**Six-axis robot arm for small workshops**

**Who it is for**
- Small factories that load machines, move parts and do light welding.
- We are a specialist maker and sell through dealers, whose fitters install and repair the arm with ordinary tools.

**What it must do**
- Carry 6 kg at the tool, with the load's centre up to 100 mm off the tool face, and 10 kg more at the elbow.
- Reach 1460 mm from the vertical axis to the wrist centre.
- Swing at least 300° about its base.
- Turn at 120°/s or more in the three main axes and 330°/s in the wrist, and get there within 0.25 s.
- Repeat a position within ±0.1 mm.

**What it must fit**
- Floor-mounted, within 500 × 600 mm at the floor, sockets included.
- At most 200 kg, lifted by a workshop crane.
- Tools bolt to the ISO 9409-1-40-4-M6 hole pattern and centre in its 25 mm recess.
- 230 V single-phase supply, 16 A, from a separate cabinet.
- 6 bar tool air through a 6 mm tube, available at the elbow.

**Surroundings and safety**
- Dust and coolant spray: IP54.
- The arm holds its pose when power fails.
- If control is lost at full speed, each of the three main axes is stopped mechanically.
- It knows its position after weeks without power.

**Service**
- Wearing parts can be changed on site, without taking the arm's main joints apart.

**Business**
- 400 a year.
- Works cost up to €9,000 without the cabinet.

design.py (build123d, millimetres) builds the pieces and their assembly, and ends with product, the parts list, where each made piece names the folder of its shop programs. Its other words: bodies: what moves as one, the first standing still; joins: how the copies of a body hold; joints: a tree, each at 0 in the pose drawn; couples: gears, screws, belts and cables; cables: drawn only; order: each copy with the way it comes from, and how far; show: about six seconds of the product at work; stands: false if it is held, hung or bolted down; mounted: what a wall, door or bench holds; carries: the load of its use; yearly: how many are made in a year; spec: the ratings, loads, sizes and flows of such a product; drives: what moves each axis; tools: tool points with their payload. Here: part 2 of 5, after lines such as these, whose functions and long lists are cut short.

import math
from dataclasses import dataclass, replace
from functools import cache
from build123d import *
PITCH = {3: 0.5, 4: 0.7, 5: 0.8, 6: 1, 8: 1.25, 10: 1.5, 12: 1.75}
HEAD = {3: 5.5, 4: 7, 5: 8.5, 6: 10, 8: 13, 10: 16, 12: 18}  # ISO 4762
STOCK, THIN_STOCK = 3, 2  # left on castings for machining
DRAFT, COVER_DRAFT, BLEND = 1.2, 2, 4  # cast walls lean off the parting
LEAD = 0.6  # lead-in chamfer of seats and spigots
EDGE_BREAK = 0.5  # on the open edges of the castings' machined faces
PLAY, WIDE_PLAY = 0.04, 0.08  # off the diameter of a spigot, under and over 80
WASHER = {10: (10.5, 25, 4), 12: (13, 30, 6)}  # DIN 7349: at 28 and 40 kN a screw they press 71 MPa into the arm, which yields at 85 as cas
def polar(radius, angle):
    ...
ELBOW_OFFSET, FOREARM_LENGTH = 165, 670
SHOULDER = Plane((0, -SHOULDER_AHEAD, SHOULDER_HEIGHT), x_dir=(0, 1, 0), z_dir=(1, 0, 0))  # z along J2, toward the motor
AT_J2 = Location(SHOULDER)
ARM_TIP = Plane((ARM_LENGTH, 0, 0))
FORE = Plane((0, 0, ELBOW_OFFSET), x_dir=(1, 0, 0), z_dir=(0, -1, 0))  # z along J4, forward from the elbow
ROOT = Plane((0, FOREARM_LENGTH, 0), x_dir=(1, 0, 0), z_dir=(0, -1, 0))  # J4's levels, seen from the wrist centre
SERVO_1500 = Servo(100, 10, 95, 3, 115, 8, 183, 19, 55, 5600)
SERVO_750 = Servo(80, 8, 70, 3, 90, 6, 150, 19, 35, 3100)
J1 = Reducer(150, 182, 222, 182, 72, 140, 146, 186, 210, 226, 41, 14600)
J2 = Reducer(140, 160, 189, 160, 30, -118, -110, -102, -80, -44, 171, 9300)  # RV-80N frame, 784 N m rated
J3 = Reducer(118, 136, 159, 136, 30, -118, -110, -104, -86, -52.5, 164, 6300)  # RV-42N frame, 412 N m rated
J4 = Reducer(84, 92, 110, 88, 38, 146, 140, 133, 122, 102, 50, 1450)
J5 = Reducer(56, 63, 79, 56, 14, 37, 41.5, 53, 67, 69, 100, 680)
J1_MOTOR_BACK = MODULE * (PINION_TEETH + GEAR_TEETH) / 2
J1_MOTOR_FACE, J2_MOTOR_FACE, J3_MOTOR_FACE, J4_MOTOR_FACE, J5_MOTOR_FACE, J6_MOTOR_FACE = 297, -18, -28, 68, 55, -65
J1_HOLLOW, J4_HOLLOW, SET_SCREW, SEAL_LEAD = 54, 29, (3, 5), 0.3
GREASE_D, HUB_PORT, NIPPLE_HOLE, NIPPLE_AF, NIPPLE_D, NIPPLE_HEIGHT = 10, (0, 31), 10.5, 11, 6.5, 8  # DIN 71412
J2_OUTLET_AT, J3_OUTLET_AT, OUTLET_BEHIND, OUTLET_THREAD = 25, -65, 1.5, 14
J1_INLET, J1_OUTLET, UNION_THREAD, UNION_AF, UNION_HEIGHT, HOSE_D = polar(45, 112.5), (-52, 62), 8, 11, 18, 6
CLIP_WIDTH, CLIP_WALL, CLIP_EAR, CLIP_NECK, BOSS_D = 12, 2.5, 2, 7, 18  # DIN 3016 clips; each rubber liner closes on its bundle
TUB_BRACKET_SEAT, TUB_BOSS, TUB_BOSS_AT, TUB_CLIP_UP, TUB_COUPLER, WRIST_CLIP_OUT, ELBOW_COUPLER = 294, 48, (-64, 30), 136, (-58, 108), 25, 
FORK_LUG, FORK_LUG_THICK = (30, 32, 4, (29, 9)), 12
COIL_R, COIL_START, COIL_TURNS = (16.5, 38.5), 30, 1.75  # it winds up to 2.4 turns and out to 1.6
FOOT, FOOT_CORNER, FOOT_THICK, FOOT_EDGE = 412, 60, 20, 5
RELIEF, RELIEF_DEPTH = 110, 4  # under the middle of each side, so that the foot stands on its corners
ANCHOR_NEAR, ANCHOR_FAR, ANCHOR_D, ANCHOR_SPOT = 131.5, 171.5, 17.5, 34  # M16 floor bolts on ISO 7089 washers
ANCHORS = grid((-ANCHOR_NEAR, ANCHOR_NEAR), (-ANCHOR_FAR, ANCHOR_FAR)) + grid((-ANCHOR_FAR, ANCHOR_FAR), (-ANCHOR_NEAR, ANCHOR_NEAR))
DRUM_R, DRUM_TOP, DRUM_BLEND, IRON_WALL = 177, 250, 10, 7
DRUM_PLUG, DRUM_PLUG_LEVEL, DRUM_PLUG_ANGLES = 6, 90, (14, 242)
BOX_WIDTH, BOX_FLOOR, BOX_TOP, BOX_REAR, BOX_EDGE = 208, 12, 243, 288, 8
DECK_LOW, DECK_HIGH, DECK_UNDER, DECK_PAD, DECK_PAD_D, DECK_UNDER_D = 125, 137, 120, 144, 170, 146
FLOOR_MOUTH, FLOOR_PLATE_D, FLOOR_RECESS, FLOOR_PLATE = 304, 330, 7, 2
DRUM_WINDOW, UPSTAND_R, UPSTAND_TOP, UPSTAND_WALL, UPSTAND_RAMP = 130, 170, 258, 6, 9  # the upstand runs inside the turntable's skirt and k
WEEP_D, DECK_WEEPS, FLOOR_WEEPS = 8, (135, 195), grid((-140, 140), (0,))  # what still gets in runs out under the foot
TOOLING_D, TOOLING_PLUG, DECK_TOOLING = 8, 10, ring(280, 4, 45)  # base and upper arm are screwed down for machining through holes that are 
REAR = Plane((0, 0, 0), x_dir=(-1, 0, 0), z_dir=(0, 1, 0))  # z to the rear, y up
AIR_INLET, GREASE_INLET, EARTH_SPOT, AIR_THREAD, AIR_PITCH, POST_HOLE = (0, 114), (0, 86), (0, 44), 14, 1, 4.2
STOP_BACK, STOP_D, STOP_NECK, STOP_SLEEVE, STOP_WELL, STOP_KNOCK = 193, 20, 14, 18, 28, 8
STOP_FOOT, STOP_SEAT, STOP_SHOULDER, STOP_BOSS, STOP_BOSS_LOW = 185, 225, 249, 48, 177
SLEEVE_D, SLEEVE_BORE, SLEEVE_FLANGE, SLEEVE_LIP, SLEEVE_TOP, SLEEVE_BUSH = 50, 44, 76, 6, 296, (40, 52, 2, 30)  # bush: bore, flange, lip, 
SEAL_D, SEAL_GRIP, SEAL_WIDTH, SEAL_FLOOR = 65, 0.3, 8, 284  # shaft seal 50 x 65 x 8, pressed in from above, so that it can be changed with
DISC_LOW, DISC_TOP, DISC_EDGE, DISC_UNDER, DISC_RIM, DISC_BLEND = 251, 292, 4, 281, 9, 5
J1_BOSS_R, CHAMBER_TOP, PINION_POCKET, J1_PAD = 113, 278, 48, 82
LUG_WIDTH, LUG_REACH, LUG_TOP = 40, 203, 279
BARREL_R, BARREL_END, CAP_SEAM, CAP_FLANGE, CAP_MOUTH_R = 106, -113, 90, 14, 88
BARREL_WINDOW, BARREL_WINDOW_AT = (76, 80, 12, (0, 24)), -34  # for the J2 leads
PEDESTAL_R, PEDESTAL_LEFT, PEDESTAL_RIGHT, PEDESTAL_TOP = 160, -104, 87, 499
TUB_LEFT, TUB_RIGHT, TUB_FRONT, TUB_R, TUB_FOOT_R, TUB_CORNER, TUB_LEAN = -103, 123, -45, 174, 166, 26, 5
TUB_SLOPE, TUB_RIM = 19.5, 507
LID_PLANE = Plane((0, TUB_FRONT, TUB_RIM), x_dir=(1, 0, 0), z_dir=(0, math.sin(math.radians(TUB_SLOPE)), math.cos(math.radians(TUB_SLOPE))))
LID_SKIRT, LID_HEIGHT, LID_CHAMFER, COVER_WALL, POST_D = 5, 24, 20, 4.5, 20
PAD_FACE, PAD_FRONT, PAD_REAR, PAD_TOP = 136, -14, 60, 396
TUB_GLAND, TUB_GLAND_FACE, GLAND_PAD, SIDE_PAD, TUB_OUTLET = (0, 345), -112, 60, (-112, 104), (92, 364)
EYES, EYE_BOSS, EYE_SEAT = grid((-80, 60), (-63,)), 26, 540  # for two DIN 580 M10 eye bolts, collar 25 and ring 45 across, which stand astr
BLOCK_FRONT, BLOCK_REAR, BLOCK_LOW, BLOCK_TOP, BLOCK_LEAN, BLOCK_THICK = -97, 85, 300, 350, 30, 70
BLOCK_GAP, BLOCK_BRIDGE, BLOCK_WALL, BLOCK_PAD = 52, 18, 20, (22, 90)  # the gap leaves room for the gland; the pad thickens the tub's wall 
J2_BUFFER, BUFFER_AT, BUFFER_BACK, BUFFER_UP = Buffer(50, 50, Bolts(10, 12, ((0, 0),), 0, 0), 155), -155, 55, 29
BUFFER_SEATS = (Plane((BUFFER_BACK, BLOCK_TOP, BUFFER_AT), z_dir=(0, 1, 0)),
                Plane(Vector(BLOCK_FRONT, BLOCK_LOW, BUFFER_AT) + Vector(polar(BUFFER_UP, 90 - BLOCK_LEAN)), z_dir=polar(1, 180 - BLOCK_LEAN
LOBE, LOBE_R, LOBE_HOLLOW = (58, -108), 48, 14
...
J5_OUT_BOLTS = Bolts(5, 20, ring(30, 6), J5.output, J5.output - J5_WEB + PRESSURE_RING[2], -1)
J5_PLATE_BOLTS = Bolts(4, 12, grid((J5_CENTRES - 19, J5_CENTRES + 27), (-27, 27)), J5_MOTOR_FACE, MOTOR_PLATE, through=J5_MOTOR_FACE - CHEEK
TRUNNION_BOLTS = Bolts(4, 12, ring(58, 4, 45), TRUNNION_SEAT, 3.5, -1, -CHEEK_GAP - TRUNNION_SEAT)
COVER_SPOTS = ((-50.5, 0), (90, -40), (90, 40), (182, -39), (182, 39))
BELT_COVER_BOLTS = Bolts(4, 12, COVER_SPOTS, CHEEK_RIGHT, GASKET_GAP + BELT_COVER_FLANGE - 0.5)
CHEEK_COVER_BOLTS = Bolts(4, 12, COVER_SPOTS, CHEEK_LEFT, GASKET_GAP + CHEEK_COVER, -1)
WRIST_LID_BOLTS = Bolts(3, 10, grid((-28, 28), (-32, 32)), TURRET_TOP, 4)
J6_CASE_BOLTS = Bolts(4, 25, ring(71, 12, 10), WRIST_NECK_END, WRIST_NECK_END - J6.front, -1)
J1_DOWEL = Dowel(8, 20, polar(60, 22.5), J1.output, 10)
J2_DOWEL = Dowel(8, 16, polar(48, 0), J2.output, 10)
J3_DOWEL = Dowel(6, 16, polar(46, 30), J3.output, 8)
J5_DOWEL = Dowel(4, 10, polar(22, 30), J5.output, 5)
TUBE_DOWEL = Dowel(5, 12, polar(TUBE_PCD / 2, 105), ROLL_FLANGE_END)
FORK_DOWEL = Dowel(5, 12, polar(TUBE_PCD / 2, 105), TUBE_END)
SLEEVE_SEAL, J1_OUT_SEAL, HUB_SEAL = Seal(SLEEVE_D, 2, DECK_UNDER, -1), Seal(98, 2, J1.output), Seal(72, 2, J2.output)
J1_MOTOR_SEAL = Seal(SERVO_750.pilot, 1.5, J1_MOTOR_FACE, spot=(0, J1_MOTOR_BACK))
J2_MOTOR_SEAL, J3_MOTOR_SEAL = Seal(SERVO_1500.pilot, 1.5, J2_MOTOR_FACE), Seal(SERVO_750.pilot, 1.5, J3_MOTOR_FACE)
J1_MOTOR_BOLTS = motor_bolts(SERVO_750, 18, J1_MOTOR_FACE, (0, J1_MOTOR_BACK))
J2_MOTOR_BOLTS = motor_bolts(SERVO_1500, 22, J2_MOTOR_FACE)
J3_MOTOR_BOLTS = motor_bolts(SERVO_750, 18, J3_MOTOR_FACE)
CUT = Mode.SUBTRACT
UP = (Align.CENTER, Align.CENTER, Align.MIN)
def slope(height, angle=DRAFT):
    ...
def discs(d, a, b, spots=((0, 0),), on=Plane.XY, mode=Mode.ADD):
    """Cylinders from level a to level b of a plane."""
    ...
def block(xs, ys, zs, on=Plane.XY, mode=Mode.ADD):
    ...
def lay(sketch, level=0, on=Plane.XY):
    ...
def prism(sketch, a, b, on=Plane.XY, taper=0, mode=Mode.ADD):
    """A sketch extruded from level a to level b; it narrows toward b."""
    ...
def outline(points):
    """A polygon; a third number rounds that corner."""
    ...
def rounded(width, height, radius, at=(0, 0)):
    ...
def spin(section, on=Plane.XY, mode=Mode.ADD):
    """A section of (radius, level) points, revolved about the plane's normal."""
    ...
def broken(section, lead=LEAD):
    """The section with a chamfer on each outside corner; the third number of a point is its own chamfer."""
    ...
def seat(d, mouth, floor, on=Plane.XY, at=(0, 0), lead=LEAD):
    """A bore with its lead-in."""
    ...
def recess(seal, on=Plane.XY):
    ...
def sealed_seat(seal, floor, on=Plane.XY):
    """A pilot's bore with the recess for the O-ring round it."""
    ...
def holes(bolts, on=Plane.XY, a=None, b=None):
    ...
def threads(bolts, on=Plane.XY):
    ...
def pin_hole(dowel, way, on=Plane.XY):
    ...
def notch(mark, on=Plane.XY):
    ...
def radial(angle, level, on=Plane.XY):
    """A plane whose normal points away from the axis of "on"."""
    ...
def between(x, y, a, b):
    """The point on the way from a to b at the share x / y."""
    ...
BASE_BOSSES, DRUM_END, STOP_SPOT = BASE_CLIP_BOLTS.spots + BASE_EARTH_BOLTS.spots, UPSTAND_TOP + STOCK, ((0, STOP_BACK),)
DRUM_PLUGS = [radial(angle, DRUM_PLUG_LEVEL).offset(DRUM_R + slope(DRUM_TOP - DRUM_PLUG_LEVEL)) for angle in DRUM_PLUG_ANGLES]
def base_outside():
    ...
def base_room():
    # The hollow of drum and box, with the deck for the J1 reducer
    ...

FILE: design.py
def make_base():
    with BuildPart() as part:
        add(base_outside())
        add(base_room(), mode=CUT)
        block((-FOOT, FOOT), (-FOOT, FOOT), (0, -STOCK), mode=CUT)
        spin([(0, UPSTAND_TOP), (UPSTAND_R, UPSTAND_TOP), (UPSTAND_R, DRUM_TOP), (FOOT, DRUM_TOP), (FOOT, DRUM_END), (0, DRUM_END)], mode=CUT)
        block((-FOOT, FOOT), (BOX_REAR, FOOT), (0, DRUM_TOP), mode=CUT)
        discs(DECK_PAD_D + 1, DECK_PAD, DECK_PAD + STOCK, mode=CUT)
        discs(DECK_UNDER_D + 1, DECK_UNDER, DECK_UNDER - STOCK, mode=CUT)
        seat(J1.output_d, DECK_PAD, J1.output)
        sealed_seat(SLEEVE_SEAL, J1.output)
        recess(J1_OUT_SEAL)
        discs(BOSS_D + 2, BASE_CLIP_BOLTS.face, BASE_CLIP_BOLTS.face - STOCK, BASE_BOSSES, mode=CUT)
        discs(FLOOR_PLATE_D + 2, 0, FLOOR_RECESS, mode=CUT)
        discs(ANCHOR_D, 0, FOOT_THICK, ANCHORS, mode=CUT)
        discs(ANCHOR_SPOT, FOOT_THICK - THIN_STOCK, FOOT_THICK + 1, ANCHORS, mode=CUT)
        discs(STOP_WELL, STOP_SEAT, BOX_TOP, STOP_SPOT, mode=CUT)
        seat(STOP_D, STOP_SEAT, STOP_FOOT, at=STOP_SPOT[0])
        discs(STOP_KNOCK, STOP_BOSS_LOW, STOP_FOOT, STOP_SPOT, mode=CUT)
        for angle in DECK_WEEPS:
            discs(WEEP_D, DRUM_R - 2 * IRON_WALL, DRUM_R + IRON_WALL, on=radial(angle, DECK_HIGH + WEEP_D / 2), mode=CUT)
        block((-FOOT, FOOT), (-RELIEF / 2, RELIEF / 2), (0, RELIEF_DEPTH), mode=CUT)
        block((-RELIEF / 2, RELIEF / 2), (-FOOT, FOOT), (0, RELIEF_DEPTH), mode=CUT)
        for plane in DRUM_PLUGS:
            discs(DRUM_PLUG, 1, -IRON_WALL - 1, on=plane, mode=CUT)
        discs(UNION_THREAD, DECK_UNDER, J1.output, (J1_INLET,), mode=CUT)
        discs(TOOLING_D, DECK_LOW, DECK_HIGH, DECK_TOOLING, mode=CUT)
        notch(J1_NOTCHES[0])
        holes(J1_OUT_BOLTS)
        pin_hole(J1_DOWEL, -1)
        for bolts in (FLOOR_BOLTS, SLEEVE_BOLTS, BASE_CLIP_BOLTS, BASE_EARTH_BOLTS):
            threads(bolts)
        threads(PANEL_BOLTS, REAR)
    return part.part


# Turntable with its lid and the shoulder cap

def tub_outline(inset, tilted=True):
    """The tub's plan: flat sides and a rear that follows the disc. Tilted, it is the rim, measured along its slope from the front edge; otherwise the foot."""
    left, right, front, radius = TUB_LEFT + inset, TUB_RIGHT - inset, TUB_FRONT + inset, (TUB_R if tilted else TUB_FOOT_R - TUB_LEAN) - inset
    at = lambda x, y: (x, (y - TUB_FRONT) / math.cos(math.radians(TUB_SLOPE)) if tilted else y)
    rear = [at(x, math.sqrt(radius ** 2 - x ** 2)) for x in (right, 0, left)]
    with BuildSketch() as sketch:
        with BuildLine():
            Polyline(rear[2], at(left, front), at(right, front), rear[0])
            ThreePointArc(*rear)
        make_face()
        fillet(sketch.vertices(), max(TUB_CORNER - inset, 4))
    return sketch.sketch


def cap_outline(inset):
    """The barrel's circle with the cable lobe at its lower rear."""
    far, a, b = math.hypot(*LOBE), BARREL_R + LOBE_HOLLOW, LOBE_R + LOBE_HOLLOW
    hollow = polar(a, math.degrees(math.atan2(LOBE[1], LOBE[0]) - math.acos((a * a + far * far - b * b) / (2 * a * far))))
    radius = BARREL_R - inset
    on_barrel, on_lobe = between(radius, a, (0, 0), hollow), between(LOBE_R - inset, b, LOBE, hollow)
    with BuildSketch() as sketch:
        with BuildLine():
            ThreePointArc((radius, 0), (-radius, 0), on_barrel)
            RadiusArc(on_barrel, on_lobe, LOBE_HOLLOW + inset)
            ThreePointArc(on_lobe, (LOBE[0], LOBE[1] - LOBE_R + inset), (radius, LOBE[1]))
            Line((radius, LOBE[1]), (radius, 0))
        make_face()
    return sketch.sketch


def pedestal_outline(inset):
    with BuildSketch() as sketch:
        Circle(PEDESTAL_R - inset)
        add(outline([(PEDESTAL_LEFT + inset, -DRUM_R), (PEDESTAL_RIGHT - inset, -DRUM_R), (PEDESTAL_RIGHT - inset, -10), (PEDESTAL_LEFT + inset, -10)]), mode=Mode.INTERSECT)
        fillet(sketch.vertices(), 12 - inset)
    return sketch.sketch


def cycloid_room(unit, motor_face, servo, barrel_r, mouth_r, seam, belly=0):
    """Section of the hollow of a barrel: the reducer's seat, the motor's wall with its pad, and the rim for the cap. With a belly it follows a drafted outside, at an even wall."""
    wall, pad, inner = unit.tail + 8, servo.pcd / 2 + 9, barrel_r - LIGHT_WALL
    return [(0, BARREL_END - STOCK), (unit.flange_d / 2 + 1 - STOCK, BARREL_END - STOCK), (unit.flange_d / 2 + 1 - STOCK, unit.back - STOCK), (unit.tail_d / 2 - STOCK, unit.back - STOCK),
            (unit.tail_d / 2 - STOCK, wall - 2, 3), (servo.pilot / 2 - STOCK, wall - 2), (servo.pilot / 2 - STOCK, motor_face + STOCK), (pad, motor_face + STOCK), (pad, wall + 10, 3),
            (inner, wall + 10, 5), *[(inner + belly, 0)][:belly > 0], (inner, seam - CAP_FLANGE, 3), (mouth_r, seam - CAP_FLANGE), (mouth_r, seam + STOCK), (0, seam + STOCK)]


def outlet_of(unit, angle, on):
    """The plane of the grease outlet in a barrel's wall."""
    return radial(angle, unit.tail + OUTLET_BEHIND, on)


def cycloid_seats(unit, motor_seal, outlet, radius, servo, screw_sets, mark, on):
    """The machined seats in a barrel, the outlet of its grease chamber and its mastering notch."""
    motor_face = motor_seal.face
    discs(2 * (radius + STOCK), BARREL_END, BARREL_END - STOCK, on=on, mode=CUT)
    seat(unit.flange_d + 2, BARREL_END, unit.back, on)
    seat(unit.tail_d, unit.back, unit.tail + 1, on)
    discs(servo.pcd + 19, motor_face, motor_face + STOCK, on=on, mode=CUT)
    sealed_seat(motor_seal, unit.tail + 6, on)
    discs(GREASE_D, radius + 1, radius - OUTLET_THREAD, on=outlet, mode=CUT)
    discs(GREASE_D - PITCH[GREASE_D], radius, unit.tail_d / 2 - 2 * STOCK, on=outlet, mode=CUT)
    notch(mark, on)
    for bolts in screw_sets:
        threads(bolts, on)


J2_OUTLET, J3_OUTLET = outlet_of(J2, J2_OUTLET_AT, SHOULDER), outlet_of(J3, J3_OUTLET_AT, Plane.YZ)


@cache
def turntable_outside():
    low = DISC_LOW - STOCK
    with BuildPart() as part:
        spin([(0, low), (DRUM_R, low), (DRUM_R - slope(DISC_TOP - low), DISC_TOP, DISC_EDGE), (0, DISC_TOP)])
        discs(2 * J1_BOSS_R, J1.back - STOCK, low)
        prism(rounded(LUG_WIDTH, 60, 3, (0, 30 - LUG_REACH)), low, LUG_TOP, taper=COVER_DRAFT)
        fillet(part.edges(Select.NEW).filter_by_position(Axis.Z, low + 1, LUG_TOP + 1), BLEND)
        prism(pedestal_outline(0), DISC_TOP - 1, PEDESTAL_TOP)
        discs(2 * BARREL_R, BARREL_END - STOCK, CAP_SEAM - CAP_FLANGE, on=SHOULDER)
        prism(cap_outline(0), CAP_SEAM - CAP_FLANGE, CAP_SEAM + STOCK, SHOULDER)
        loft([lay(tub_outline(-TUB_LEAN, False), DISC_TOP - 1), lay(tub_outline(0), 0, LID_PLANE).moved(Pos(Z=STOCK))], ruled=True)
        width = PAD_FACE + STOCK + slope(PAD_TOP - DISC_TOP) - TUB_RIGHT + 3
        prism(rounded(width, PAD_REAR - PAD_FRONT, 4, (TUB_RIGHT - 3 + width / 2, (PAD_FRONT + PAD_REAR) / 2)), DISC_TOP - 1, PAD_TOP, taper=DRAFT)
        prism(rounded(20, SIDE_PAD[1] - SIDE_PAD[0], 4, (TUB_GLAND_FACE - STOCK + 8, sum(SIDE_PAD) / 2)), DISC_TOP - 1, TUB_GLAND[1] + GLAND_PAD / 2, taper=DRAFT)
        top = part.faces().filter_by(Plane.XY).filter_by_position(Axis.Z, DISC_TOP - 0.1, DISC_TOP + 0.1)[0]
        fillet(top.inner_wires()[0].edges(), DISC_BLEND)
        with Locations(*[(x, y, PEDESTAL_TOP) for x, y in EYES]):
            Cone(EYE_BOSS / 2 + slope(EYE_SEAT - PEDESTAL_TOP), EYE_BOSS / 2, EYE_SEAT + STOCK - PEDESTAL_TOP, align=UP)
    return part.part


@cache
def turntable_room():
    # The hollows of tub, pedestal and barrel, the gear chamber and the groove under the disc
    low, rim = DISC_LOW - STOCK, DRUM_R - DISC_RIM
    with BuildPart() as part:
        prism(pedestal_outline(IRON_WALL), DISC_TOP, PEDESTAL_TOP - 8)
        discs(2 * BARREL_R, BARREL_END, CAP_SEAM, on=SHOULDER, mode=CUT)
        loft([lay(tub_outline(IRON_WALL - TUB_LEAN, False), DISC_TOP), lay(tub_outline(IRON_WALL), 0, LID_PLANE).moved(Pos(Z=3 * STOCK))], ruled=True)
        discs(POST_D, -18, 2 * STOCK, LID_BOLTS.spots, LID_PLANE, CUT)
        prism(rounded(J1_PAD, J1_PAD, 12, (0, J1_MOTOR_BACK)), DISC_TOP, J1_MOTOR_FACE + STOCK, mode=CUT)
        discs(TUB_BOSS, DISC_TOP, TUB_BRACKET_SEAT + STOCK, (TUB_BOSS_AT,), mode=CUT)
        prism(rounded(BLOCK_WALL, BLOCK_PAD[1] - BLOCK_PAD[0], 4, (TUB_GLAND_FACE + BLOCK_WALL / 2, sum(BLOCK_PAD) / 2)), DISC_TOP, BLOCK_TOP, mode=CUT)
        spin(cycloid_room(J2, J2_MOTOR_FACE, SERVO_1500, BARREL_R, CAP_MOUTH_R, CAP_SEAM), SHOULDER)
        prism(rounded(*BARREL_WINDOW), CAP_MOUTH_R, BARREL_R + 6, Plane(AT_J2 * Rot(Z=BARREL_WINDOW_AT) * Location(Plane.YZ)))
        discs(J1.tail_d - 2 * STOCK, J1.back - STOCK, CHAMBER_TOP)
        discs(PINION_POCKET, J1.tail, CHAMBER_TOP, ((0, J1_MOTOR_BACK),))
        discs(SERVO_750.pilot - 2 * STOCK, CHAMBER_TOP - 8, J1_MOTOR_FACE + STOCK, ((0, J1_MOTOR_BACK),))
        discs(SLEEVE_D - 2, CHAMBER_TOP, DISC_TOP)
        spin([(J1_BOSS_R, low), (rim, low), (rim, DISC_UNDER, 5), (J1_BOSS_R, DISC_UNDER, 5)])
    return part.part


def make_turntable():
    with BuildPart() as part:
        add(turntable_outside())
        add(turntable_room(), mode=CUT)
        discs(2 * J1_BOSS_R + 2, J1.back, J1.back - STOCK, mode=CUT)
        spin([(J1_BOSS_R + 10, DISC_LOW - STOCK), (LUG_REACH + 2, DISC_LOW - STOCK), (LUG_REACH + 2, DISC_LOW), (J1_BOSS_R + 10, DISC_LOW)], mode=CUT)
        seat(J1.tail_d, J1.back, J1.tail + 2)
        seat(SEAL_D, DISC_TOP, SEAL_FLOOR)
        discs(SLEEVE_D + 4, CHAMBER_TOP, SEAL_FLOOR, mode=CUT)
        prism(rounded(J1_PAD + 2, J1_PAD + 2, 12, (0, J1_MOTOR_BACK)), J1_MOTOR_FACE, J1_MOTOR_FACE + STOCK, mode=CUT)
        sealed_seat(J1_MOTOR_SEAL, CHAMBER_TOP - 8)
        discs(UNION_THREAD, CHAMBER_TOP, DISC_TOP, (J1_OUTLET,), mode=CUT)
        spin([(J1_BOSS_R + 10, DISC_LOW), (UPSTAND_R + 1, DISC_LOW), (UPSTAND_R + 1, UPSTAND_TOP + 2), (J1_BOSS_R + 10, UPSTAND_TOP + 2)], mode=CUT)
        notch(J1_NOTCHES[1])
        discs(TUB_BOSS + 2, TUB_BRACKET_SEAT, TUB_BRACKET_SEAT + STOCK, (TUB_BOSS_AT,), mode=CUT)
        discs(EYE_BOSS + 2, EYE_SEAT, EYE_SEAT + STOCK, EYES, mode=CUT)
        cycloid_seats(J2, J2_MOTOR_SEAL, J2_OUTLET, BARREL_R, SERVO_1500, (J2_CASE_BOLTS, J2_MOTOR_BOLTS), J2_NOTCHES[0], SHOULDER)
        prism(cap_outline(-1), CAP_SEAM, CAP_SEAM + STOCK, SHOULDER, mode=CUT)
        prism(tub_outline(-4), 0, 2 * STOCK, LID_PLANE, mode=CUT)
        block((PAD_FACE, PAD_FACE + 9), (PAD_FRONT, PAD_REAR), (DISC_TOP + DISC_BLEND, PAD_TOP), mode=CUT)
        block((TUB_GLAND_FACE, TUB_GLAND_FACE - 9), SIDE_PAD, (BLOCK_LOW - 1, TUB_GLAND[1] + GLAND_PAD / 2), mode=CUT)
        discs(AIR_THREAD, TUB_GLAND_FACE, TUB_LEFT + IRON_WALL, (TUB_OUTLET,), Plane.YZ, CUT)
        discs(GLAND_THREAD, TUB_GLAND_FACE, TUB_LEFT + IRON_WALL, (TUB_GLAND,), Plane.YZ, CUT)
        for bolts in (J1_CASE_BOLTS, J1_MOTOR_BOLTS, TUB_BRACKET_BOLTS, EYE_BOLTS):
            threads(bolts)
        threads(BLOCK_BOLTS, Plane.YZ)
        threads(CAP_BOLTS, SHOULDER)
        threads(LID_BOLTS, LID_PLANE)
        discs(HEAD[TUB_SCREW_BOLTS.d] + 1, TUB_SCREW_BOLTS.face, PAD_FACE, TUB_SCREW_BOLTS.spots, Plane.YZ, CUT)
        for bolts in (PAD_BOLTS, PAD_SCREW_BOLTS, TUB_SCREW_BOLTS):
            threads(bolts, Plane.YZ)
    return part.part


def make_j2_stop_block():
    with BuildPart() as part:
        prism(outline([(BLOCK_FRONT, BLOCK_LOW), (BLOCK_REAR, BLOCK_LOW), (BLOCK_REAR, BLOCK_TOP), (BLOCK_FRONT + slope(BLOCK_TOP - BLOCK_LOW, BLOCK_LEAN), BLOCK_TOP)]), BLOCK_BOLTS.face, BLOCK_BOLTS.head)
        block([TUB_GLAND[0] + side * BLOCK_GAP / 2 for side in (-1, 1)], (BLOCK_LOW + BLOCK_BRIDGE, BLOCK_TOP), (BLOCK_BOLTS.face, BLOCK_BOLTS.head), mode=CUT)
        holes(BLOCK_BOLTS)
        for plane in BUFFER_SEATS:
            threads(J2_BUFFER.stud, plane)
    return part.part


@cache
def lid_casting():
    with BuildPart() as room:
        steps = ((COVER_WALL, -THIN_STOCK), (COVER_WALL + 0.3, LID_SKIRT - 2), (LID_CHAMFER + 2, LID_HEIGHT - COVER_WALL))
        loft([lay(tub_outline(inset), level) for inset, level in steps], ruled=True)
        with Locations(*[(x, y, -THIN_STOCK) for x, y in LID_BOLTS.spots]):
            Cone(POST_D / 2 - 1, POST_D / 2, LID_HEIGHT, align=UP, mode=CUT)
    with BuildPart() as part:
        loft([lay(tub_outline(inset), level) for inset, level in ((0, -THIN_STOCK), (0.3, LID_SKIRT), (LID_CHAMFER, LID_HEIGHT))], ruled=True)
        fillet(part.edges().group_by(Axis.Z)[-1], 8)
        add(room.part, mode=CUT)
    return part.part


def make_tub_lid():
    with BuildPart() as part:
        add(lid_casting())
        split(bisect_by=Plane.XY)
        holes(LID_BOLTS)
        discs(HEAD[LID_BOLTS.d] + 1.5, LID_BOLTS.head, LID_HEIGHT, LID_BOLTS.spots, mode=CUT)
    return part.part


def scallops(spots, sizes, ear, depth, wall=0):
    """Cuts troughs that run from the screws' places outward and flare toward the cap's end; with a wall, the room that they take from its hollow."""
    steps = [(ear, *sizes[0], 0), (depth, *sizes[1], slope(depth - ear, 1.5))]
    if wall:
        steps.insert(0, (-THIN_STOCK - 1, sizes[0][0] - 1, sizes[0][1] - 0.5, -0.5))
    for x, y in spots:
        sections = [lay(rounded(60, width + 2 * wall, corner + wall, (math.hypot(x, y) + 30 - SCALLOP - wall - lean, 0)), level) for level, width, corner, lean in steps]
        loft([section.moved(Rot(Z=math.degrees(math.atan2(y, x)))) for section in sections], ruled=True, mode=CUT)


def scalloped(outside, room, spots, sizes, ear, depth):
    """A cap: its wall follows a trough for each screw."""
    with BuildPart() as hollow:
        add(room)
        scallops(spots, sizes, ear, depth, COVER_WALL)
    with BuildPart() as part:
        add(outside)
        scallops(spots, sizes, ear, depth)
        add(hollow.part, mode=CUT)
    return part.part


@cache
def shoulder_cap_casting():
    lean = slope(CAP_STRAIGHT)
    with BuildPart() as outside:
        loft([lay(cap_outline(inset), level) for inset, level in ((0, -THIN_STOCK), (lean, CAP_STRAIGHT), (CAP_CONE, CAP_DEPTH))], ruled=True)
        fillet(outside.edges().group_by(Axis.Z)[-1], 5)
    with BuildPart() as room:
        steps = ((COVER_WALL, -THIN_STOCK), (COVER_WALL + lean + 0.5, CAP_STRAIGHT - 2), (CAP_CONE + 2, CAP_DEPTH - COVER_WALL))
        loft([lay(cap_outline(inset), level) for inset, level in steps], ruled=True)
    return scalloped(outside.part, room.part, CAP_BOLTS.spots, CAP_SCALLOP, CAP_EARS, CAP_DEPTH)


def finished_cap(casting, bolts):
    with BuildPart() as part:
        add(casting)
        split(bisect_by=Plane.XY)
        holes(bolts, a=0, b=bolts.grip)
        discs(HEAD[bolts.d] + 1.5, bolts.grip, bolts.grip + THIN_STOCK, bolts.spots, mode=CUT)
    return part.part


def make_shoulder_cap():
    return finished_cap(shoulder_cap_casting(), CAP_BOLTS)


# Upper arm

HUBS = ((Plane.XY, SHOULDER_HUB, J2, J2_OUT_BOLTS, J2_DOWEL, SHOULDER_COVER_BOLTS), (ARM_TIP, ELBOW_HUB, J3, J3_OUT_BOLTS, J3_DOWEL, ELBOW_COVER_BOLTS))

def washer_seat(bolts):
    return 2 * math.hypot(*bolts.spots[0]) + WASHER[bolts.d][1] + 2


def beam_section(along, front, rear, outer, wall):
    """The beam's section: a rounded box whose front and rear lean in from the parting."""
    inner, outer, front, rear, edge = BEAM_INNER - wall, outer + wall, front - wall, rear + wall, BEAM_EDGE - wall
    near, far = slope(inner - HUB_PARTING, COVER_DRAFT), slope(outer - HUB_PARTING, COVER_DRAFT)
    points = [(front, HUB_PARTING), (front - near, inner, edge), (rear + near, inner, edge), (rear, HUB_PARTING), (rear + far, outer, edge), (front - far, outer, edge)]
    return lay(outline(points), along, Plane.YZ)


def stop_finger():
    """It stands on the elbow hub and reaches over the barrel; the buffer strikes its side y = 0."""
    (inner, outer), hub, link = FINGER_R, ELBOW_HUB[0] - LIGHT_WALL, HUB_FACE - 1
    with BuildPart() as part:
        for end in (FINGER_ROOT, FINGER_TIP):
            prism(rounded(2 * outer, FINGER_THICK, 3, (outer, FINGER_THICK / 2 - slope(FINGER_TIP - HUB_PARTING) / 2)), HUB_PARTING, end, FINGER, DRAFT)
        gussets = outline([(hub / 2, -2 * FINGER_GUSSET), (outer, 2), (outer, FINGER_THICK - 4), (hub / 2, FINGER_THICK + FINGER_GUSSET / 2)])
        for end in (FINGER_ROOT, link - 3):
            prism(gussets, HUB_PARTING, end, FINGER, DRAFT)
        spin([(hub, link), (inner, link, 3), (inner + slope(FINGER_TIP - link), FINGER_TIP, 3), (outer, FINGER_TIP, 3), (outer + slope(FINGER_TIP - HUB_PARTING), HUB_PARTING),
              (outer - 12, FINGER_ROOT, 8), (hub, FINGER_ROOT)], FINGER, Mode.INTERSECT)
    return part.part


@cache
def arm_outside():
    with BuildPart() as part:
        loft([beam_section(*row, 0) for row in BEAM_ROWS])
        for on, (radius, outer, mouth), *_ in HUBS:
            seat_r, face = mouth / 2 + HUB_COVER_LAP + 1, HUB_FACE + STOCK
            spin([(0, face), (radius - slope(face - HUB_PARTING), face), (radius, HUB_PARTING), (radius - slope(outer - HUB_PARTING), outer + 1, HUB_EDGE),
                  (seat_r + 1, outer + 1), (seat_r, outer - STOCK), (0, outer - STOCK)], on)
            fillet(part.edges(Select.NEW), BLEND - 1)
        for port in PORTS:
            prism(rounded(*TOOLING_PAD, port), TOOLING_FACE + 2 * LIGHT_WALL, TOOLING_FACE, taper=COVER_DRAFT)
        add(stop_finger())
    return part.part


@cache
def arm_room():
    # The hollow of beam and hubs
    with BuildPart() as part:
        loft([beam_section(*row, LIGHT_WALL) for row in BEAM_ROWS])
        for along, half, face in STRIKERS:
            wall, foot = face + math.copysign(2 * STRIKER_RAMP, face), half + 2 * STRIKER_RAMP
            prism(outline([(along - foot, wall), (along - half, face, 10), (along + half, face, 10), (along + foot, wall)]), HUB_FACE, SHOULDER_HUB[1], mode=CUT)
        for on, (radius, outer, mouth), unit, bolts, *_ in HUBS:
            inner, pad, web = radius - LIGHT_WALL - 1, washer_seat(bolts) / 2 - 1, HUB_FACE - 13 - 6 * (unit is J3)
            discs(2 * inner - 8, HUB_FACE, outer - STOCK, on=on, mode=CUT)
            spin([(0, HUB_WEB - STOCK), (pad, HUB_WEB - STOCK), (pad + 2, web, 3), (inner, web, 5), (inner, outer + 14, 6), (mouth / 2 - STOCK, outer + 14),
                  (mouth / 2 - STOCK, outer - STOCK), (0, outer - STOCK)], on)
        discs(PORT_D - 2 * STOCK, BEAM_INNER, HUB_PARTING, PORTS)
        discs(BOSS_D, ARM_CLIP_BOLTS.face + STOCK, SHOULDER_HUB[1], ARM_CLIP_BOLTS.spots, mode=CUT)
    return part.part


def make_upper_arm():
    with BuildPart() as part:
        add(arm_outside())
        add(arm_room(), mode=CUT)
        for on, (radius, outer, mouth), unit, bolts, dowel, cover_bolts in HUBS:
            discs(2 * radius, HUB_FACE, HUB_FACE + STOCK, on=on, mode=CUT)
            discs(2 * radius, outer, outer - STOCK, on=on, mode=CUT)
            discs(washer_seat(bolts), HUB_WEB, HUB_WEB - STOCK, on=on, mode=CUT)
            seat(unit.output_d, HUB_FACE, unit.output, on)
            recess(HUB_SEAL, on)
            seat(mouth, outer, outer + 14, on)
            discs(GREASE_D, unit.output, HUB_WEB, (HUB_PORT,), on, CUT)
            holes(bolts, on)
            pin_hole(dowel, -1, on)
            threads(cover_bolts, on)
        discs(PORT_D, BEAM_INNER, BEAM_INNER - LIGHT_WALL - 1, PORTS, mode=CUT)
        discs(PLUG_D + 2, BEAM_INNER + 1, BEAM_INNER - PLUG_HEAD, PORTS, mode=CUT)
        discs(BOSS_D + 2, ARM_CLIP_BOLTS.face, ARM_CLIP_BOLTS.face + STOCK, ARM_CLIP_BOLTS.spots, mode=CUT)
        discs(TOOLING_D, TOOLING_FACE, HUB_PARTING, ARM_TOOLING, mode=CUT)
        threads(ARM_CLIP_BOLTS)
        threads(ARM_EARTH_BOLTS)
        notch(J2_NOTCHES[1])
        notch(J3_NOTCHES[1], ARM_TIP)
    return part.part


# Elbow

def case_outline(inset):
    """The J4 box seen along its axis: chamfered, its top and bottom leaning off the middle."""
    half, high, corner = CASE_HALF - inset, CASE_HIGH - inset, CASE_CHAMFER - 0.6 * inset
    eaves = high - slope(half - corner)
    right = [(0, -high), (half - corner, -eaves, 6), (half, corner - eaves, 6), (half, eaves - corner, 6), (half - corner, eaves, 6)]
    return outline(right + [(-x, -y, *radius) for x, y, *radius in right])


def neck_outline(front, rear, inset):
    half, corner, front, rear = NECK_HALF - inset, NECK_CHAMFER - 0.6 * inset, front + inset, rear - inset
    lean = slope(half, COVER_DRAFT)
    right = [(half - corner, front + lean, 5), (half, front + corner + lean, 5), (half, rear - corner, 5), (half - corner, rear - lean, 5)]
    return outline([(0, front), *right, (0, rear), *[(-x, y, radius) for x, y, radius in right[::-1]]])


def window_outline(grow=0):
    return rounded(WINDOW[0] + 2 * grow, WINDOW[1] + 2 * grow, 6, WINDOW_AT)


def stop_horn():
    """It stands on the box's left side from the roof to the floor, and runs out in a buttress on the barrel."""
    foot, top = -CASE_MOUTH / 2, DOG_SEAT - DOG_SHOULDER
    toe, heel = HORN_FRONT - slope(top - BUTTRESS_FACE, HORN_LEAN), HORN_BACK + slope(top - foot, HORN_LEAN)
    with BuildPart() as part:
        prism(outline(HORN_FOOT), foot, top, Plane.YZ, DRAFT)
        flanks = [(toe - DOG_SIZE, foot), (toe - DOG_SIZE, BUTTRESS_FACE), (toe, BUTTRESS_FACE, HORN_BLEND), (HORN_FRONT, top, 3), (HORN_BACK, top, 3), (heel, foot)]
        prism(outline(flanks), -2 * DOG_SIZE, 2 * DOG_SIZE, Plane(Location(HORN) * Location(Plane.YZ)), mode=Mode.INTERSECT)
        prism(outline(BUTTRESS), NECK_CHAMFER - NECK_HALF + 3, BUTTRESS_FACE, Plane.YZ, DRAFT)
    return part.part


def ledge_outline():
    top = STOCK - J3_BUFFER.height
    return outline([(0, top), (LEDGE_REACH, top, 3), (LEDGE_REACH, top - STOCK - LEDGE_THICK, 6), (0, top - STOCK - LEDGE_THICK)])


@cache
def elbow_outside():
    left, right, nose = BARREL_END - STOCK, ELBOW_SEAM + STOCK, NOSE_FACE + STOCK
    with BuildPart() as case:
        prism(case_outline(0), CASE_REAR - STOCK, nose, FORE)
        spin([(0, nose), (NOSE_R, nose), (NOSE_R, NOSE_ROOT), (NOSE_R + slope(60, NOSE_SLOPE), NOSE_ROOT - 60), (NOSE_R + slope(60, NOSE_SLOPE), 2 * CASE_REAR), (0, 2 * CASE_REAR)], FORE, Mode.INTERSECT)
        fillet([e for e in case.faces().filter_by(GeomType.CONE).edges() if e.center().Y > 1 - NOSE_ROOT], BLEND)
    with BuildPart() as pads:
        for y in TOP_PADS:
            for side in (-1, 1):
                prism(rounded(TOP_PAD[1] + 2, 24, 3, (y, TOP_PAD_FACE + STOCK - 12)), 0, side * TOP_PAD[0] / 2, Plane.YZ, DRAFT)
        prism(Sketch([rounded(TOP_PAD[0], TOP_PAD[1] + 3, TOP_PAD_CORNER, (0, y)).face() for y in TOP_PADS]), ELBOW_OFFSET, TOP_PAD_FACE + 2 * STOCK, mode=Mode.INTERSECT)
    with BuildPart() as part:
        spin([(0, left), (ELBOW_R - slope(left), left), (ELBOW_R, 0), (ELBOW_R - slope(right), right), (0, right)], Plane.YZ)
        loft([lay(neck_outline(*NECK_FOOT, 0), -6), lay(neck_outline(*NECK_HEAD, 0), NECK_TOP)], ruled=True)
        fillet(part.edges(Select.NEW), NECK_BLEND)
        add(case.part)
        fillet(part.edges(Select.NEW), BLEND)
        add(pads.part)
        prism(window_outline(WINDOW_LAP + 1), CASE_GLAND_FACE + 5, CASE_GLAND_FACE - STOCK, Plane.YZ, COVER_DRAFT)
        with Locations(Location(Plane.YZ) * Pos(*CASE_GLAND, CASE_GLAND_FACE - STOCK)):
            Cone(CASE_GLAND_PAD / 2 - 2, CASE_GLAND_PAD / 2, 8, align=UP)
        add(stop_horn())
        prism(ledge_outline(), LEDGE_END, left, Plane.YZ, DRAFT)
    return part.part


@cache
def elbow_room():
    # The hollows of barrel, neck and box
    nose, wall = NOSE_FACE + STOCK, LIGHT_WALL - 1
    with BuildPart() as part:
        spin(cycloid_room(J3, J3_MOTOR_FACE, SERVO_750, ELBOW_R - 1, ELBOW_MOUTH_R, ELBOW_SEAM, belly=1), Plane.YZ)
        add(neck_room(wall))
        prism(case_outline(wall), CASE_REAR + CASE_RIM, NOSE_WALL, FORE)
        block((-CASE_HALF, CASE_HALF), (FRAME_FRONT, -CASE_REAR), (ELBOW_OFFSET, TOP_PAD_FACE), mode=CUT)
        block((-CASE_HALF, -FRAME_LEG), (FRAME_FRONT, -CASE_REAR), (NECK_TOP, ELBOW_OFFSET), mode=CUT)
        for x, y in TOP_PAD_BOLTS.spots:
            discs(16, TOP_PAD_FACE - 18, TOP_PAD_FACE, ((x, y),), mode=CUT)
        prism(rounded(CASE_MOUTH, CASE_MOUTH, 14), CASE_REAR - STOCK, 1 - FRAME_FRONT, FORE)
        discs(GLAND_AF, wall - CASE_HALF, 0, (CASE_GLAND,), Plane.YZ)
        prism(window_outline(), CASE_GLAND_FACE - STOCK, 0, Plane.YZ)
        discs(J4.tail_d - 2 * STOCK, NOSE_WALL, nose, on=FORE)
        discs(J4.flange_d + 2 - 2 * STOCK, J4.back + STOCK, nose, on=FORE)
    return part.part


def neck_room(wall):
    # The neck is hollow down to the barrel, and opens into it for the J3 leads
    with BuildPart() as part:
        loft([lay(neck_outline(*between(50, NECK_TOP + 6, NECK_FOOT, NECK_HEAD), wall), 44), lay(neck_outline(*NECK_HEAD, wall), NECK_TOP + 6)], ruled=True)
        discs(2 * ELBOW_R - 2, BARREL_END, J3.tail + 18, on=Plane.YZ, mode=CUT)
        spin([(0, -30), (ELBOW_R - 1, -30), (ELBOW_R - 1, 60), (0, 60)], Plane.YZ, CUT)
        discs(2 * ELBOW_R - 2, J3.tail, 0, on=Plane.YZ, mode=CUT)
        prism(rounded(72, 90, 8, (3, 0)), 50, NECK_TOP)
    return part.part


def make_elbow_housing():
    with BuildPart() as part:
        add(elbow_outside())
        add(elbow_room(), mode=CUT)
        cycloid_seats(J3, J3_MOTOR_SEAL, J3_OUTLET, ELBOW_R, SERVO_750, (J3_CASE_BOLTS, J3_MOTOR_BOLTS), J3_NOTCHES[0], Plane.YZ)
        discs(2 * ELBOW_R, ELBOW_SEAM, ELBOW_SEAM + STOCK, on=Plane.YZ, mode=CUT)
        discs(2 * NOSE_R + 2, NOSE_FACE, NOSE_FACE + STOCK, on=FORE, mode=CUT)
        prism(rounded(*REAR_SEAT), CASE_REAR, CASE_REAR - STOCK, FORE, mode=CUT)
        block((-CASE_HALF, CASE_HALF), (-NOSE_FACE, -CASE_REAR), (TOP_PAD_FACE, TOP_PAD_FACE + 2 * STOCK), mode=CUT)
        seat(ROLL_BEARING_D, NOSE_FACE, ROLL_BEARING_AT, FORE, lead=SEAL_LEAD)
        discs(J4.flange_d + 2, ROLL_BEARING_AT, J4.back, on=FORE, mode=CUT)
        seat(J4.tail_d, J4.back, NOSE_WALL, FORE)
        discs(CASE_GLAND_PAD, CASE_GLAND_FACE, CASE_GLAND_FACE - STOCK, (CASE_GLAND,), Plane.YZ, CUT)
        discs(GLAND_THREAD, CASE_GLAND_FACE, LIGHT_WALL - CASE_HALF, (CASE_GLAND,), Plane.YZ, CUT)
        prism(window_outline(WINDOW_LAP + 2), CASE_GLAND_FACE, CASE_GLAND_FACE - STOCK, Plane.YZ, mode=CUT)
        block((-DOG_SIZE, DOG_SIZE), (-DOG_SIZE, DOG_SIZE), (DOG_SEAT, DOG_SEAT - DOG_SHOULDER), HORN, CUT)
        prism(rounded(LEDGE_REACH, 2 * LEDGE_CORNER, LEDGE_CORNER - 0.01, (LEDGE_SEAT[0] + LEDGE_REACH / 2, LEDGE_CORNER - J3_BUFFER.height)), LEDGE_SEAT[1], BARREL_END - STOCK, Plane.YZ, mode=CUT)
        discs(J3_BUFFER.stud.d, 0, -LEDGE_THICK, on=LEDGE, mode=CUT)
        threads(DOG_BOLTS, HORN)
        threads(RETAINER_BOLTS, FORE)
        threads(WINDOW_BOLTS, Plane.YZ)
        threads(ELBOW_CAP_BOLTS, Plane.YZ)
        threads(J4_CASE_BOLTS, FORE)
        threads(REAR_BOLTS, FORE)
        threads(TOP_PAD_BOLTS)
    return part.part


def make_j3_stop_dog():
    with BuildPart() as part:
        block((-DOG_SIZE / 2, DOG_SIZE / 2), (0, DOG_SIZE), (DOG_BOLTS.face, DOG_BOLTS.head))
        holes(DOG_BOLTS)
        threads(J3_BUFFER.stud, DOG_BUFFER_SEAT)
    return part.part


@cache
def elbow_cap_casting():
    wall, step, cone = COVER_WALL, ELBOW_CAP_WAIST, ELBOW_CAP_CONE_R
    with BuildPart() as outside:
        spin([(0, -THIN_STOCK), (ELBOW_CAP_R, -THIN_STOCK), (ELBOW_CAP_R - slope(ELBOW_CAP_BAND + THIN_STOCK), ELBOW_CAP_BAND, 2), (step, ELBOW_CAP_BAND + 1),
              (cone, ELBOW_CAP_STRAIGHT, 6), (ELBOW_CAP_END_R, ELBOW_CAP_DEPTH, 5), (0, ELBOW_CAP_DEPTH)])
    with BuildPart() as room:
        spin([(0, -THIN_STOCK), (step - wall + 2, -THIN_STOCK), (cone - wall, ELBOW_CAP_STRAIGHT - 2, 4), (ELBOW_CAP_END_R - 1.5, ELBOW_CAP_DEPTH - wall, 4), (0, ELBOW_CAP_DEPTH - wall)])
    return scalloped(outside.part, room.part, ELBOW_CAP_BOLTS.spots, ELBOW_SCALLOP, ELBOW_CAP_EARS, ELBOW_CAP_DEPTH)


def make_elbow_cap():
    return finished_cap(elbow_cap_casting(), ELBOW_CAP_BOLTS)


# Forearm and wrist

def make_forearm_tube():
    a, b, rear, front, tube = ROLL_FLANGE_END, TUBE_END, TUBE_FLANGE_D / 2, FORK_FLANGE_D / 2, TUBE_D / 2
    with BuildPart() as part:
        spin([(TUBE_BORE / 2, a), (rear - LEAD, a), (rear, a + LEAD), (rear, a + TUBE_FLANGE - EDGE_BREAK), (rear - EDGE_BREAK, a + TUBE_FLANGE), (tube, a + TUBE_FLANGE, TUBE_BLEND),
              (tube, b - TUBE_FLANGE, TUBE_BLEND), (front - EDGE_BREAK, b - TUBE_FLANGE), (front, b - TUBE_FLANGE + EDGE_BREAK), (front, b - LEAD), (front - LEAD, b), (TUBE_BORE / 2, b)])
        seat(ROLL_SPIGOT_D, a, a + ROLL_SPIGOT + 1)
        seat(ROLL_SPIGOT_D, b, b - ROLL_SPIGOT - 1)
        holes(TUBE_BOLTS)
        holes(FORK_BOLTS)
        pin_hole(TUBE_DOWEL, 1)
        pin_hole(FORK_DOWEL, -1)
        notch(J4_NOTCHES[1])
    return part.part


def keyhole(radius, waist, tail, length, corner=5, blend=14, lean=0):
    """A round end with a bar that runs off along x: the outline of the cheeks and of their covers."""
    meet = math.sqrt(radius ** 2 - waist ** 2)
    with BuildSketch() as sketch:
        with BuildLine():
            ThreePointArc((meet, waist), (-radius, 0), (meet, -waist))
            Polyline((meet, -waist), (length - lean, -tail), *([(length, 0)] if lean else []), (length - lean, tail), (meet, waist))
        make_face()
        fillet([v for v in sketch.vertices() if v.X > meet + 1 and v.Y], corner)
        fillet([v for v in sketch.vertices() if abs(v.X - meet) < 0.01], blend)
    return sketch.sketch


def cheek_outline():
    return keyhole(WRIST_R, CHEEK_WAIST, CHEEK_TAIL, CHEEK_LENGTH, lean=1)


def cover_outline():
    return keyhole(WRIST_R - 1, CHEEK_WAIST - 1, CHEEK_TAIL - 1, CHEEK_LENGTH - 2)


def pocket_outline(inset=0, corner=7):
    return keyhole(POCKET_R - inset, POCKET_HALF - inset, POCKET_HALF - inset, POCKET_END - inset, corner)


@cache
def fork_outside():
    with BuildPart() as part:
        prism(cheek_outline(), CHEEK_LEFT - THIN_STOCK, CHEEK_RIGHT + THIN_STOCK, Plane.YZ)
        face, flange = TUBE_END - ROLL_SPIGOT - THIN_STOCK, FORK_FLANGE_D / 2
        spin([(0, face), (flange, face), (flange, TUBE_END + TUBE_FLANGE), (flange - 1, TUBE_END + 34, 20), (FORK_CONE[1], FOREARM_LENGTH - FORK_CONE[0]), (0, FOREARM_LENGTH - FORK_CONE[0])], ROOT)
    return part.part


@cache
def fork_room():
    # The gap between the cheeks; their pockets and the J5 motor's room
    left, right = CHEEK_LEFT - THIN_STOCK, CHEEK_RIGHT + THIN_STOCK
    start, end, half = MOTOR_WINDOW
    with BuildPart() as part:
        prism(outline([(-CHEEK_GAP, -WRIST_R - 1), (CHEEK_GAP, -WRIST_R - 1), (CHEEK_GAP, BRIDGE, 8), (-CHEEK_GAP, BRIDGE, 8)]), -WRIST_R - 1, WRIST_R + 1)
        prism(pocket_outline(THIN_STOCK, 5), RIGHT_FLOOR + THIN_STOCK, right, Plane.YZ)
        prism(pocket_outline(THIN_STOCK, 5), left, LEFT_FLOOR - THIN_STOCK, Plane.YZ)
        discs(TRUNNION_FLANGE + 1 - 2 * THIN_STOCK, left, TRUNNION_SEAT - THIN_STOCK, on=Plane.YZ)
        prism(rounded(POCKET_END - BRIDGE + 2, 2 * CHEEK_TAIL - 14, 6, ((POCKET_END + BRIDGE) / 2 + 7, 0)), left + 10, CHEEK_GAP, Plane.YZ)
        prism(rounded(end - start, 2 * half, 5, ((start + end) / 2, 0)), left, right, Plane.YZ)
        discs(J5.nose_d - 2 * THIN_STOCK, 0, right, on=Plane.YZ)
        discs(TRUNNION_PILOT - 2 * THIN_STOCK, left, 0, on=Plane.YZ)
        spin([(0, TUBE_END - ROLL_SPIGOT - THIN_STOCK), (FORK_BORE / 2, TUBE_END - ROLL_SPIGOT - THIN_STOCK), (FORK_BORE / 2, TUBE_END + 12), (FORK_BORE / 2 + 11, TUBE_END + 20, 4),
              (FORK_BORE / 2 + 11, TUBE_END + 50, 4), (FORK_BORE / 2 - 4, TUBE_END + 96), (0, TUBE_END + 96)], ROOT)
        prism(rounded(*FORK_LUG), FORK_BRACKET_BOLTS.face - THIN_STOCK, FORK_BRACKET_BOLTS.face + FORK_LUG_THICK, ROOT, mode=CUT)
    return part.part


def make_wrist_fork():
    with BuildPart() as part:
        add(fork_outside())
        add(fork_room(), mode=CUT)
        prism(keyhole(WRIST_R + 1, CHEEK_WAIST + 1, CHEEK_TAIL + 1, CHEEK_LENGTH + 1), CHEEK_RIGHT, CHEEK_RIGHT + THIN_STOCK, Plane.YZ, mode=CUT)
        prism(keyhole(WRIST_R + 1, CHEEK_WAIST + 1, CHEEK_TAIL + 1, CHEEK_LENGTH + 1), CHEEK_LEFT, CHEEK_LEFT - THIN_STOCK, Plane.YZ, mode=CUT)
        prism(pocket_outline(), RIGHT_FLOOR, CHEEK_RIGHT, Plane.YZ, mode=CUT)
        prism(pocket_outline(), LEFT_FLOOR, CHEEK_LEFT, Plane.YZ, mode=CUT)
        discs(J5.flange_d + 1, J5.front, RIGHT_FLOOR, on=Plane.YZ, mode=CUT)
        discs(TRUNNION_FLANGE + 1, TRUNNION_SEAT, LEFT_FLOOR, on=Plane.YZ, mode=CUT)
        discs(J5_ZERO_D, CHEEK_LEFT, -CHEEK_GAP, (J5_ZERO,), Plane.YZ, CUT)
        seat(J5.nose_d, J5.front, CHEEK_GAP, Plane.YZ)
        seat(TRUNNION_PILOT, TRUNNION_SEAT, -CHEEK_GAP, Plane.YZ)
        pilot, end = spigot(ROLL_SPIGOT_D), TUBE_END - ROLL_SPIGOT
        spin([(0, end - THIN_STOCK), (TUBE_FLANGE_D, end - THIN_STOCK), (TUBE_FLANGE_D, TUBE_END), (pilot, TUBE_END), (pilot, end + LEAD), (pilot - LEAD, end), (0, end)], ROOT, CUT)
        threads(FORK_BOLTS, ROOT)
        threads(FORK_BRACKET_BOLTS, ROOT)
        pin_hole(FORK_DOWEL, 1, ROOT)
        for bolts in (J5_CASE_BOLTS, J5_PLATE_BOLTS, TRUNNION_BOLTS, RIBBON_CLIP_BOLTS, WEDGE_BOLTS, CHEEK_COUPLER_BOLTS, FORK_EARTH_BOLTS, BELT_COVER_BOLTS, CHEEK_COVER_BOLTS):
            threads(bolts, Plane.YZ)
    return part.part


def belt_step(radius, half, length, top, foot, wall):
    """A terrace of the belt cover, or the room under it; the upper one runs out in a ramp."""
    with BuildPart() as part:
        prism(keyhole(radius - wall, half - wall, half - wall, length - wall, 9 - wall), foot, top - wall, taper=BELT_STEP_LEAN)
        if top > BELT_STEPS[0][3]:
            start, end = (x - wall / 3 for x in BELT_RAMP)
            ramp = [(start, top - wall), (end, BELT_STEPS[0][3] - 1 - wall), (length + 9, BELT_STEPS[0][3] - 1 - wall), (length + 9, top + 1), (start, top + 1)]
            prism(outline(ramp), -radius, radius, Plane.XZ, mode=CUT)
        if not wall:
            fillet([e for e in part.edges() if e.bounding_box().min.Z > top - 0.01 and e.center().X < BELT_RAMP[0] - 1 or top == BELT_STEPS[0][3] == round(e.bounding_box().min.Z, 2)], 3)
    return part.part


@cache
def belt_cover_casting():
    (low, high), wall = BELT_STEPS, BELT_COVER_WALL
    with BuildPart() as part:
        prism(cover_outline(), -THIN_STOCK, BELT_COVER_FLANGE, taper=COVER_DRAFT)
        for terrace, foot, floor, blend in zip(BELT_STEPS, (BELT_COVER_FLANGE, low[3] - 2), (BELT_COVER_FLANGE, low[3]), BELT_STEP_BLENDS):
            add(belt_step(*terrace, foot, 0))
            ledge = part.faces().filter_by(Plane.XY).filter_by_position(Axis.Z, floor - 0.1, floor + 0.1)[0]
            fillet(ledge.inner_wires()[0].edges(), blend)
        prism(keyhole(low[0] - wall + 0.3, low[1] - wall + 0.3, low[1] - wall + 0.3, low[2] - wall, 6), -THIN_STOCK, low[3] - wall, taper=BELT_STEP_LEAN / 2, mode=CUT)
        add(belt_step(*high, low[3] - wall - 1, wall), mode=CUT)
    return part.part


def make_belt_cover():
    with BuildPart() as part:
        add(belt_cover_casting())
        split(bisect_by=Plane.XY)
        for d, depth, spot in (REDUCER_RELIEF, PULLEY_RELIEF):
            discs(d, 0, depth, (spot,), mode=CUT)
        holes(BELT_COVER_BOLTS, a=0, b=BELT_COVER_FLANGE)
        discs(HEAD[4] + 1, BELT_COVER_FLANGE - 0.5, BELT_COVER_FLANGE + 4, COVER_SPOTS, mode=CUT)
    return part.part


SPOOL_SCREW = radial(COIL_START, sum(SPOOL_COLLAR) / 2, Plane.YZ)


def turret_outline():
    x, y = TURRET[0] / 2, TURRET[1] / 2
    right = [(x - slope(y), -y, TURRET_CORNER), (x, 0), (x - slope(y), y, TURRET_CORNER)]
    return outline(right + [(-a, -b, *radius) for a, b, *radius in right])


@cache
def wrist_outside():
    half = WRIST_HALF + THIN_STOCK
    with BuildPart() as part:
        discs(2 * WRIST_R, -half, half, on=Plane.YZ)
        discs(WRIST_NECK_D, WRIST_NECK_END - THIN_STOCK, 0)
        fillet([e for e in part.edges() if e.geom_type not in (GeomType.CIRCLE, GeomType.LINE)], 3)
        prism(turret_outline(), 0, TURRET_TOP + THIN_STOCK)
    return part.part

@cache
def wrist_room():
    # The J6 motor's room, with the bosses for the J5 reducer and bearing
    half, shoulder = WRIST_HALF + THIN_STOCK, BEARING_BOSS - WRIST_HALF
    x, y = TURRET[0] / 2 - WRIST_WALL, TURRET[1] / 2 - WRIST_WALL
    with BuildPart() as part:
        inner, boss, web = WRIST_R - WRIST_WALL, BEARING_D / 2 + 7, J5_WEB - THIN_STOCK
        spin([(0, -half), (WRIST_WAY / 2 - THIN_STOCK, -half), (WRIST_WAY / 2 - THIN_STOCK, shoulder), (boss, shoulder), (boss, WRIST_WALL + 1 - WRIST_HALF, 3),
              (inner, WRIST_WALL + 1 - WRIST_HALF, 4), (inner, WRIST_HALF - WRIST_WALL - 1, 4), (J5.nose_d / 2 + 7, WRIST_HALF - WRIST_WALL - 1, 3), (J5.nose_d / 2 + 7, J5_WEB + 2), (27, J5_WEB + 2), (25, web), (0, web)], Plane.YZ)
        block((WRIST_WAY / 2, WRIST_R), (-SPOOL_RIB / 2, SPOOL_RIB / 2), (-WRIST_HALF, shoulder), Plane(Location(Plane.YZ) * Rot(Z=COIL_START)), CUT)
        discs(WRIST_NECK_BORE - 2 * THIN_STOCK, WRIST_NECK_END - THIN_STOCK, -40)
        prism(outline([(x, 10 - y, 3), (x, y - 10, 3), (x - 10, y, 3), (10 - x, y, 3), (-x, y - 10, 3), (-x, 10 - y, 3), (10 - x, -y, 3), (x - 10, -y, 3)]), 36, TURRET_TOP + THIN_STOCK)
        spin([(0, J5.output + THIN_STOCK), (J5.output_d / 2 - THIN_STOCK, J5.output + THIN_STOCK), (J5.output_d / 2 - THIN_STOCK, half), (0, half)], Plane.YZ)
        discs(INPUT_CAP_BORE, 0, half, on=Plane.YZ)
        prism(rounded(WRIST_EARTH_BOSS, 2 * WRIST_EARTH_BOSS, 5, (WRIST_EARTH[0], WRIST_EARTH[1] - WRIST_EARTH_BOSS / 2)), WRIST_EARTH_SEAT - 14, WRIST_EARTH_SEAT + THIN_STOCK, mode=CUT)
    return part.part


def make_wrist_body():
    with BuildPart() as part:
        add(wrist_outside())
        add(wrist_room(), mode=CUT)
        for side in (-1, 1):
            discs(2 * WRIST_R + 2, side * WRIST_HALF, side * (WRIST_HALF + THIN_STOCK), on=Plane.YZ, mode=CUT)
        discs(2 * WRIST_R, TURRET_TOP, TURRET_TOP + THIN_STOCK, mode=CUT)
        discs(2 * WRIST_R, WRIST_NECK_END, WRIST_NECK_END - THIN_STOCK, mode=CUT)
        seat(J5.nose_d + 2, WRIST_HALF, J5.nose - 1, Plane.YZ)
        seat(J5.output_d, J5.nose - 1, J5.output, Plane.YZ)
        seat(BEARING_SEAT, -WRIST_HALF, BEARING_WIDTH - WRIST_HALF, Plane.YZ)
        discs(SPOOL_SEAT, BEARING_WIDTH - WRIST_HALF, SPOOL_COLLAR[1], on=Plane.YZ, mode=CUT)
        discs(WRIST_WAY, -WRIST_HALF, J5_WEB, on=Plane.YZ, mode=CUT)
        seat(INPUT_D, J5.output, INPUT_BEARINGS[0] - INPUT_PLAY, Plane.YZ, lead=SEAL_LEAD)
        discs(J5_ZERO_D, -WRIST_HALF, J5_ZERO_DEPTH - WRIST_HALF, (J5_ZERO,), Plane.YZ, CUT)
        prism(rounded(2 * WRIST_EARTH_BOSS, WRIST_EARTH_BOSS, 1, (WRIST_EARTH[0], WRIST_EARTH[1] + 0.5)), WRIST_EARTH_SEAT, WRIST_EARTH_SEAT + THIN_STOCK, mode=CUT)
        pin_hole(J5_DOWEL, -1, Plane.YZ)
        notch(J6_NOTCHES[0])
        threads(WRIST_EARTH_BOLTS)
        seat(WRIST_NECK_BORE, WRIST_NECK_END, -42)
        holes(J5_OUT_BOLTS, Plane.YZ)
        holes(SPOOL_BOLTS, SPOOL_SCREW, a=0)
        discs(HEAD[SPOOL_BOLTS.d] + 0.5, SPOOL_BOLTS.head, WRIST_R + 1, on=SPOOL_SCREW, mode=CUT)
        threads(J6_CASE_BOLTS)
        threads(WRIST_LID_BOLTS)
    return part.part


def wrist_lid_outline(inset=0, corner=TURRET_CORNER + 1):
    return rounded(TURRET[0] - 2 * (WRIST_LID_INSET + inset), TURRET[1] - 2 * (WRIST_LID_INSET + inset), corner)


def make_wrist_lid():
    with BuildPart() as part:
        prism(wrist_lid_outline(), 0, WRIST_LID)
        chamfer(part.edges().group_by(Axis.Z)[-1], WRIST_LID_BEVEL)
        prism(wrist_lid_outline(10), 0, WRIST_LID - 3, mode=CUT)
        holes(WRIST_LID_BOLTS, a=0, b=WRIST_LID)
        discs(HEAD[3] + 0.5, WRIST_LID_BOLTS.grip, WRIST_LID, WRIST_LID_BOLTS.spots, mode=CUT)
    return part.part


# Turned pieces: sections of (radius, level), before their edges are broken

def spigot(d):
    return (d - (PLAY if d < 80 else WIDE_PLAY)) / 2


SLEEVE = broken([(SLEEVE_BORE / 2, DECK_UNDER - SLEEVE_LIP, 2), (SLEEVE_FLANGE / 2, DECK_UNDER - SLEEVE_LIP), (SLEEVE_FLANGE / 2, DECK_UNDER), (spigot(SLEEVE_D), DECK_UNDER),
                 (spigot(SLEEVE_D), SLEEVE_TOP, 1), (SLEEVE_BORE / 2, SLEEVE_TOP, 1)])
LINER_SEAT = ROLL_FLANGE_END + ROLL_SPIGOT
LINER = broken([(LINER_BORE / 2, LINER_END), (LINER_D / 2 - 0.05, LINER_END), (LINER_D / 2 - 0.05, LINER_SEAT), (LINER_FLANGE / 2, LINER_SEAT), (LINER_FLANGE / 2, LINER_SEAT + LINER_LIP),
                (LINER_BORE / 2, LINER_SEAT + LINER_LIP, 1.5)])
ROLL_FLANGE = broken([(LINER_D / 2, ROLL_HUB_END), (ROLL_HUB_PILOT / 2, ROLL_HUB_END), (ROLL_HUB_PILOT / 2, ROLL_BEARING_END), (ROLL_BEARING_RACE / 2, ROLL_BEARING_END), (ROLL_BEARING_RACE / 2, ROLL_HUB_END),
                      (ROLL_FLANGE_D / 2, ROLL_HUB_END), (ROLL_FLANGE_D / 2, ROLL_FLANGE_END), (spigot(ROLL_SPIGOT_D), ROLL_FLANGE_END), (spigot(ROLL_SPIGOT_D), LINER_SEAT), (LINER_D / 2, LINER_SEAT)])
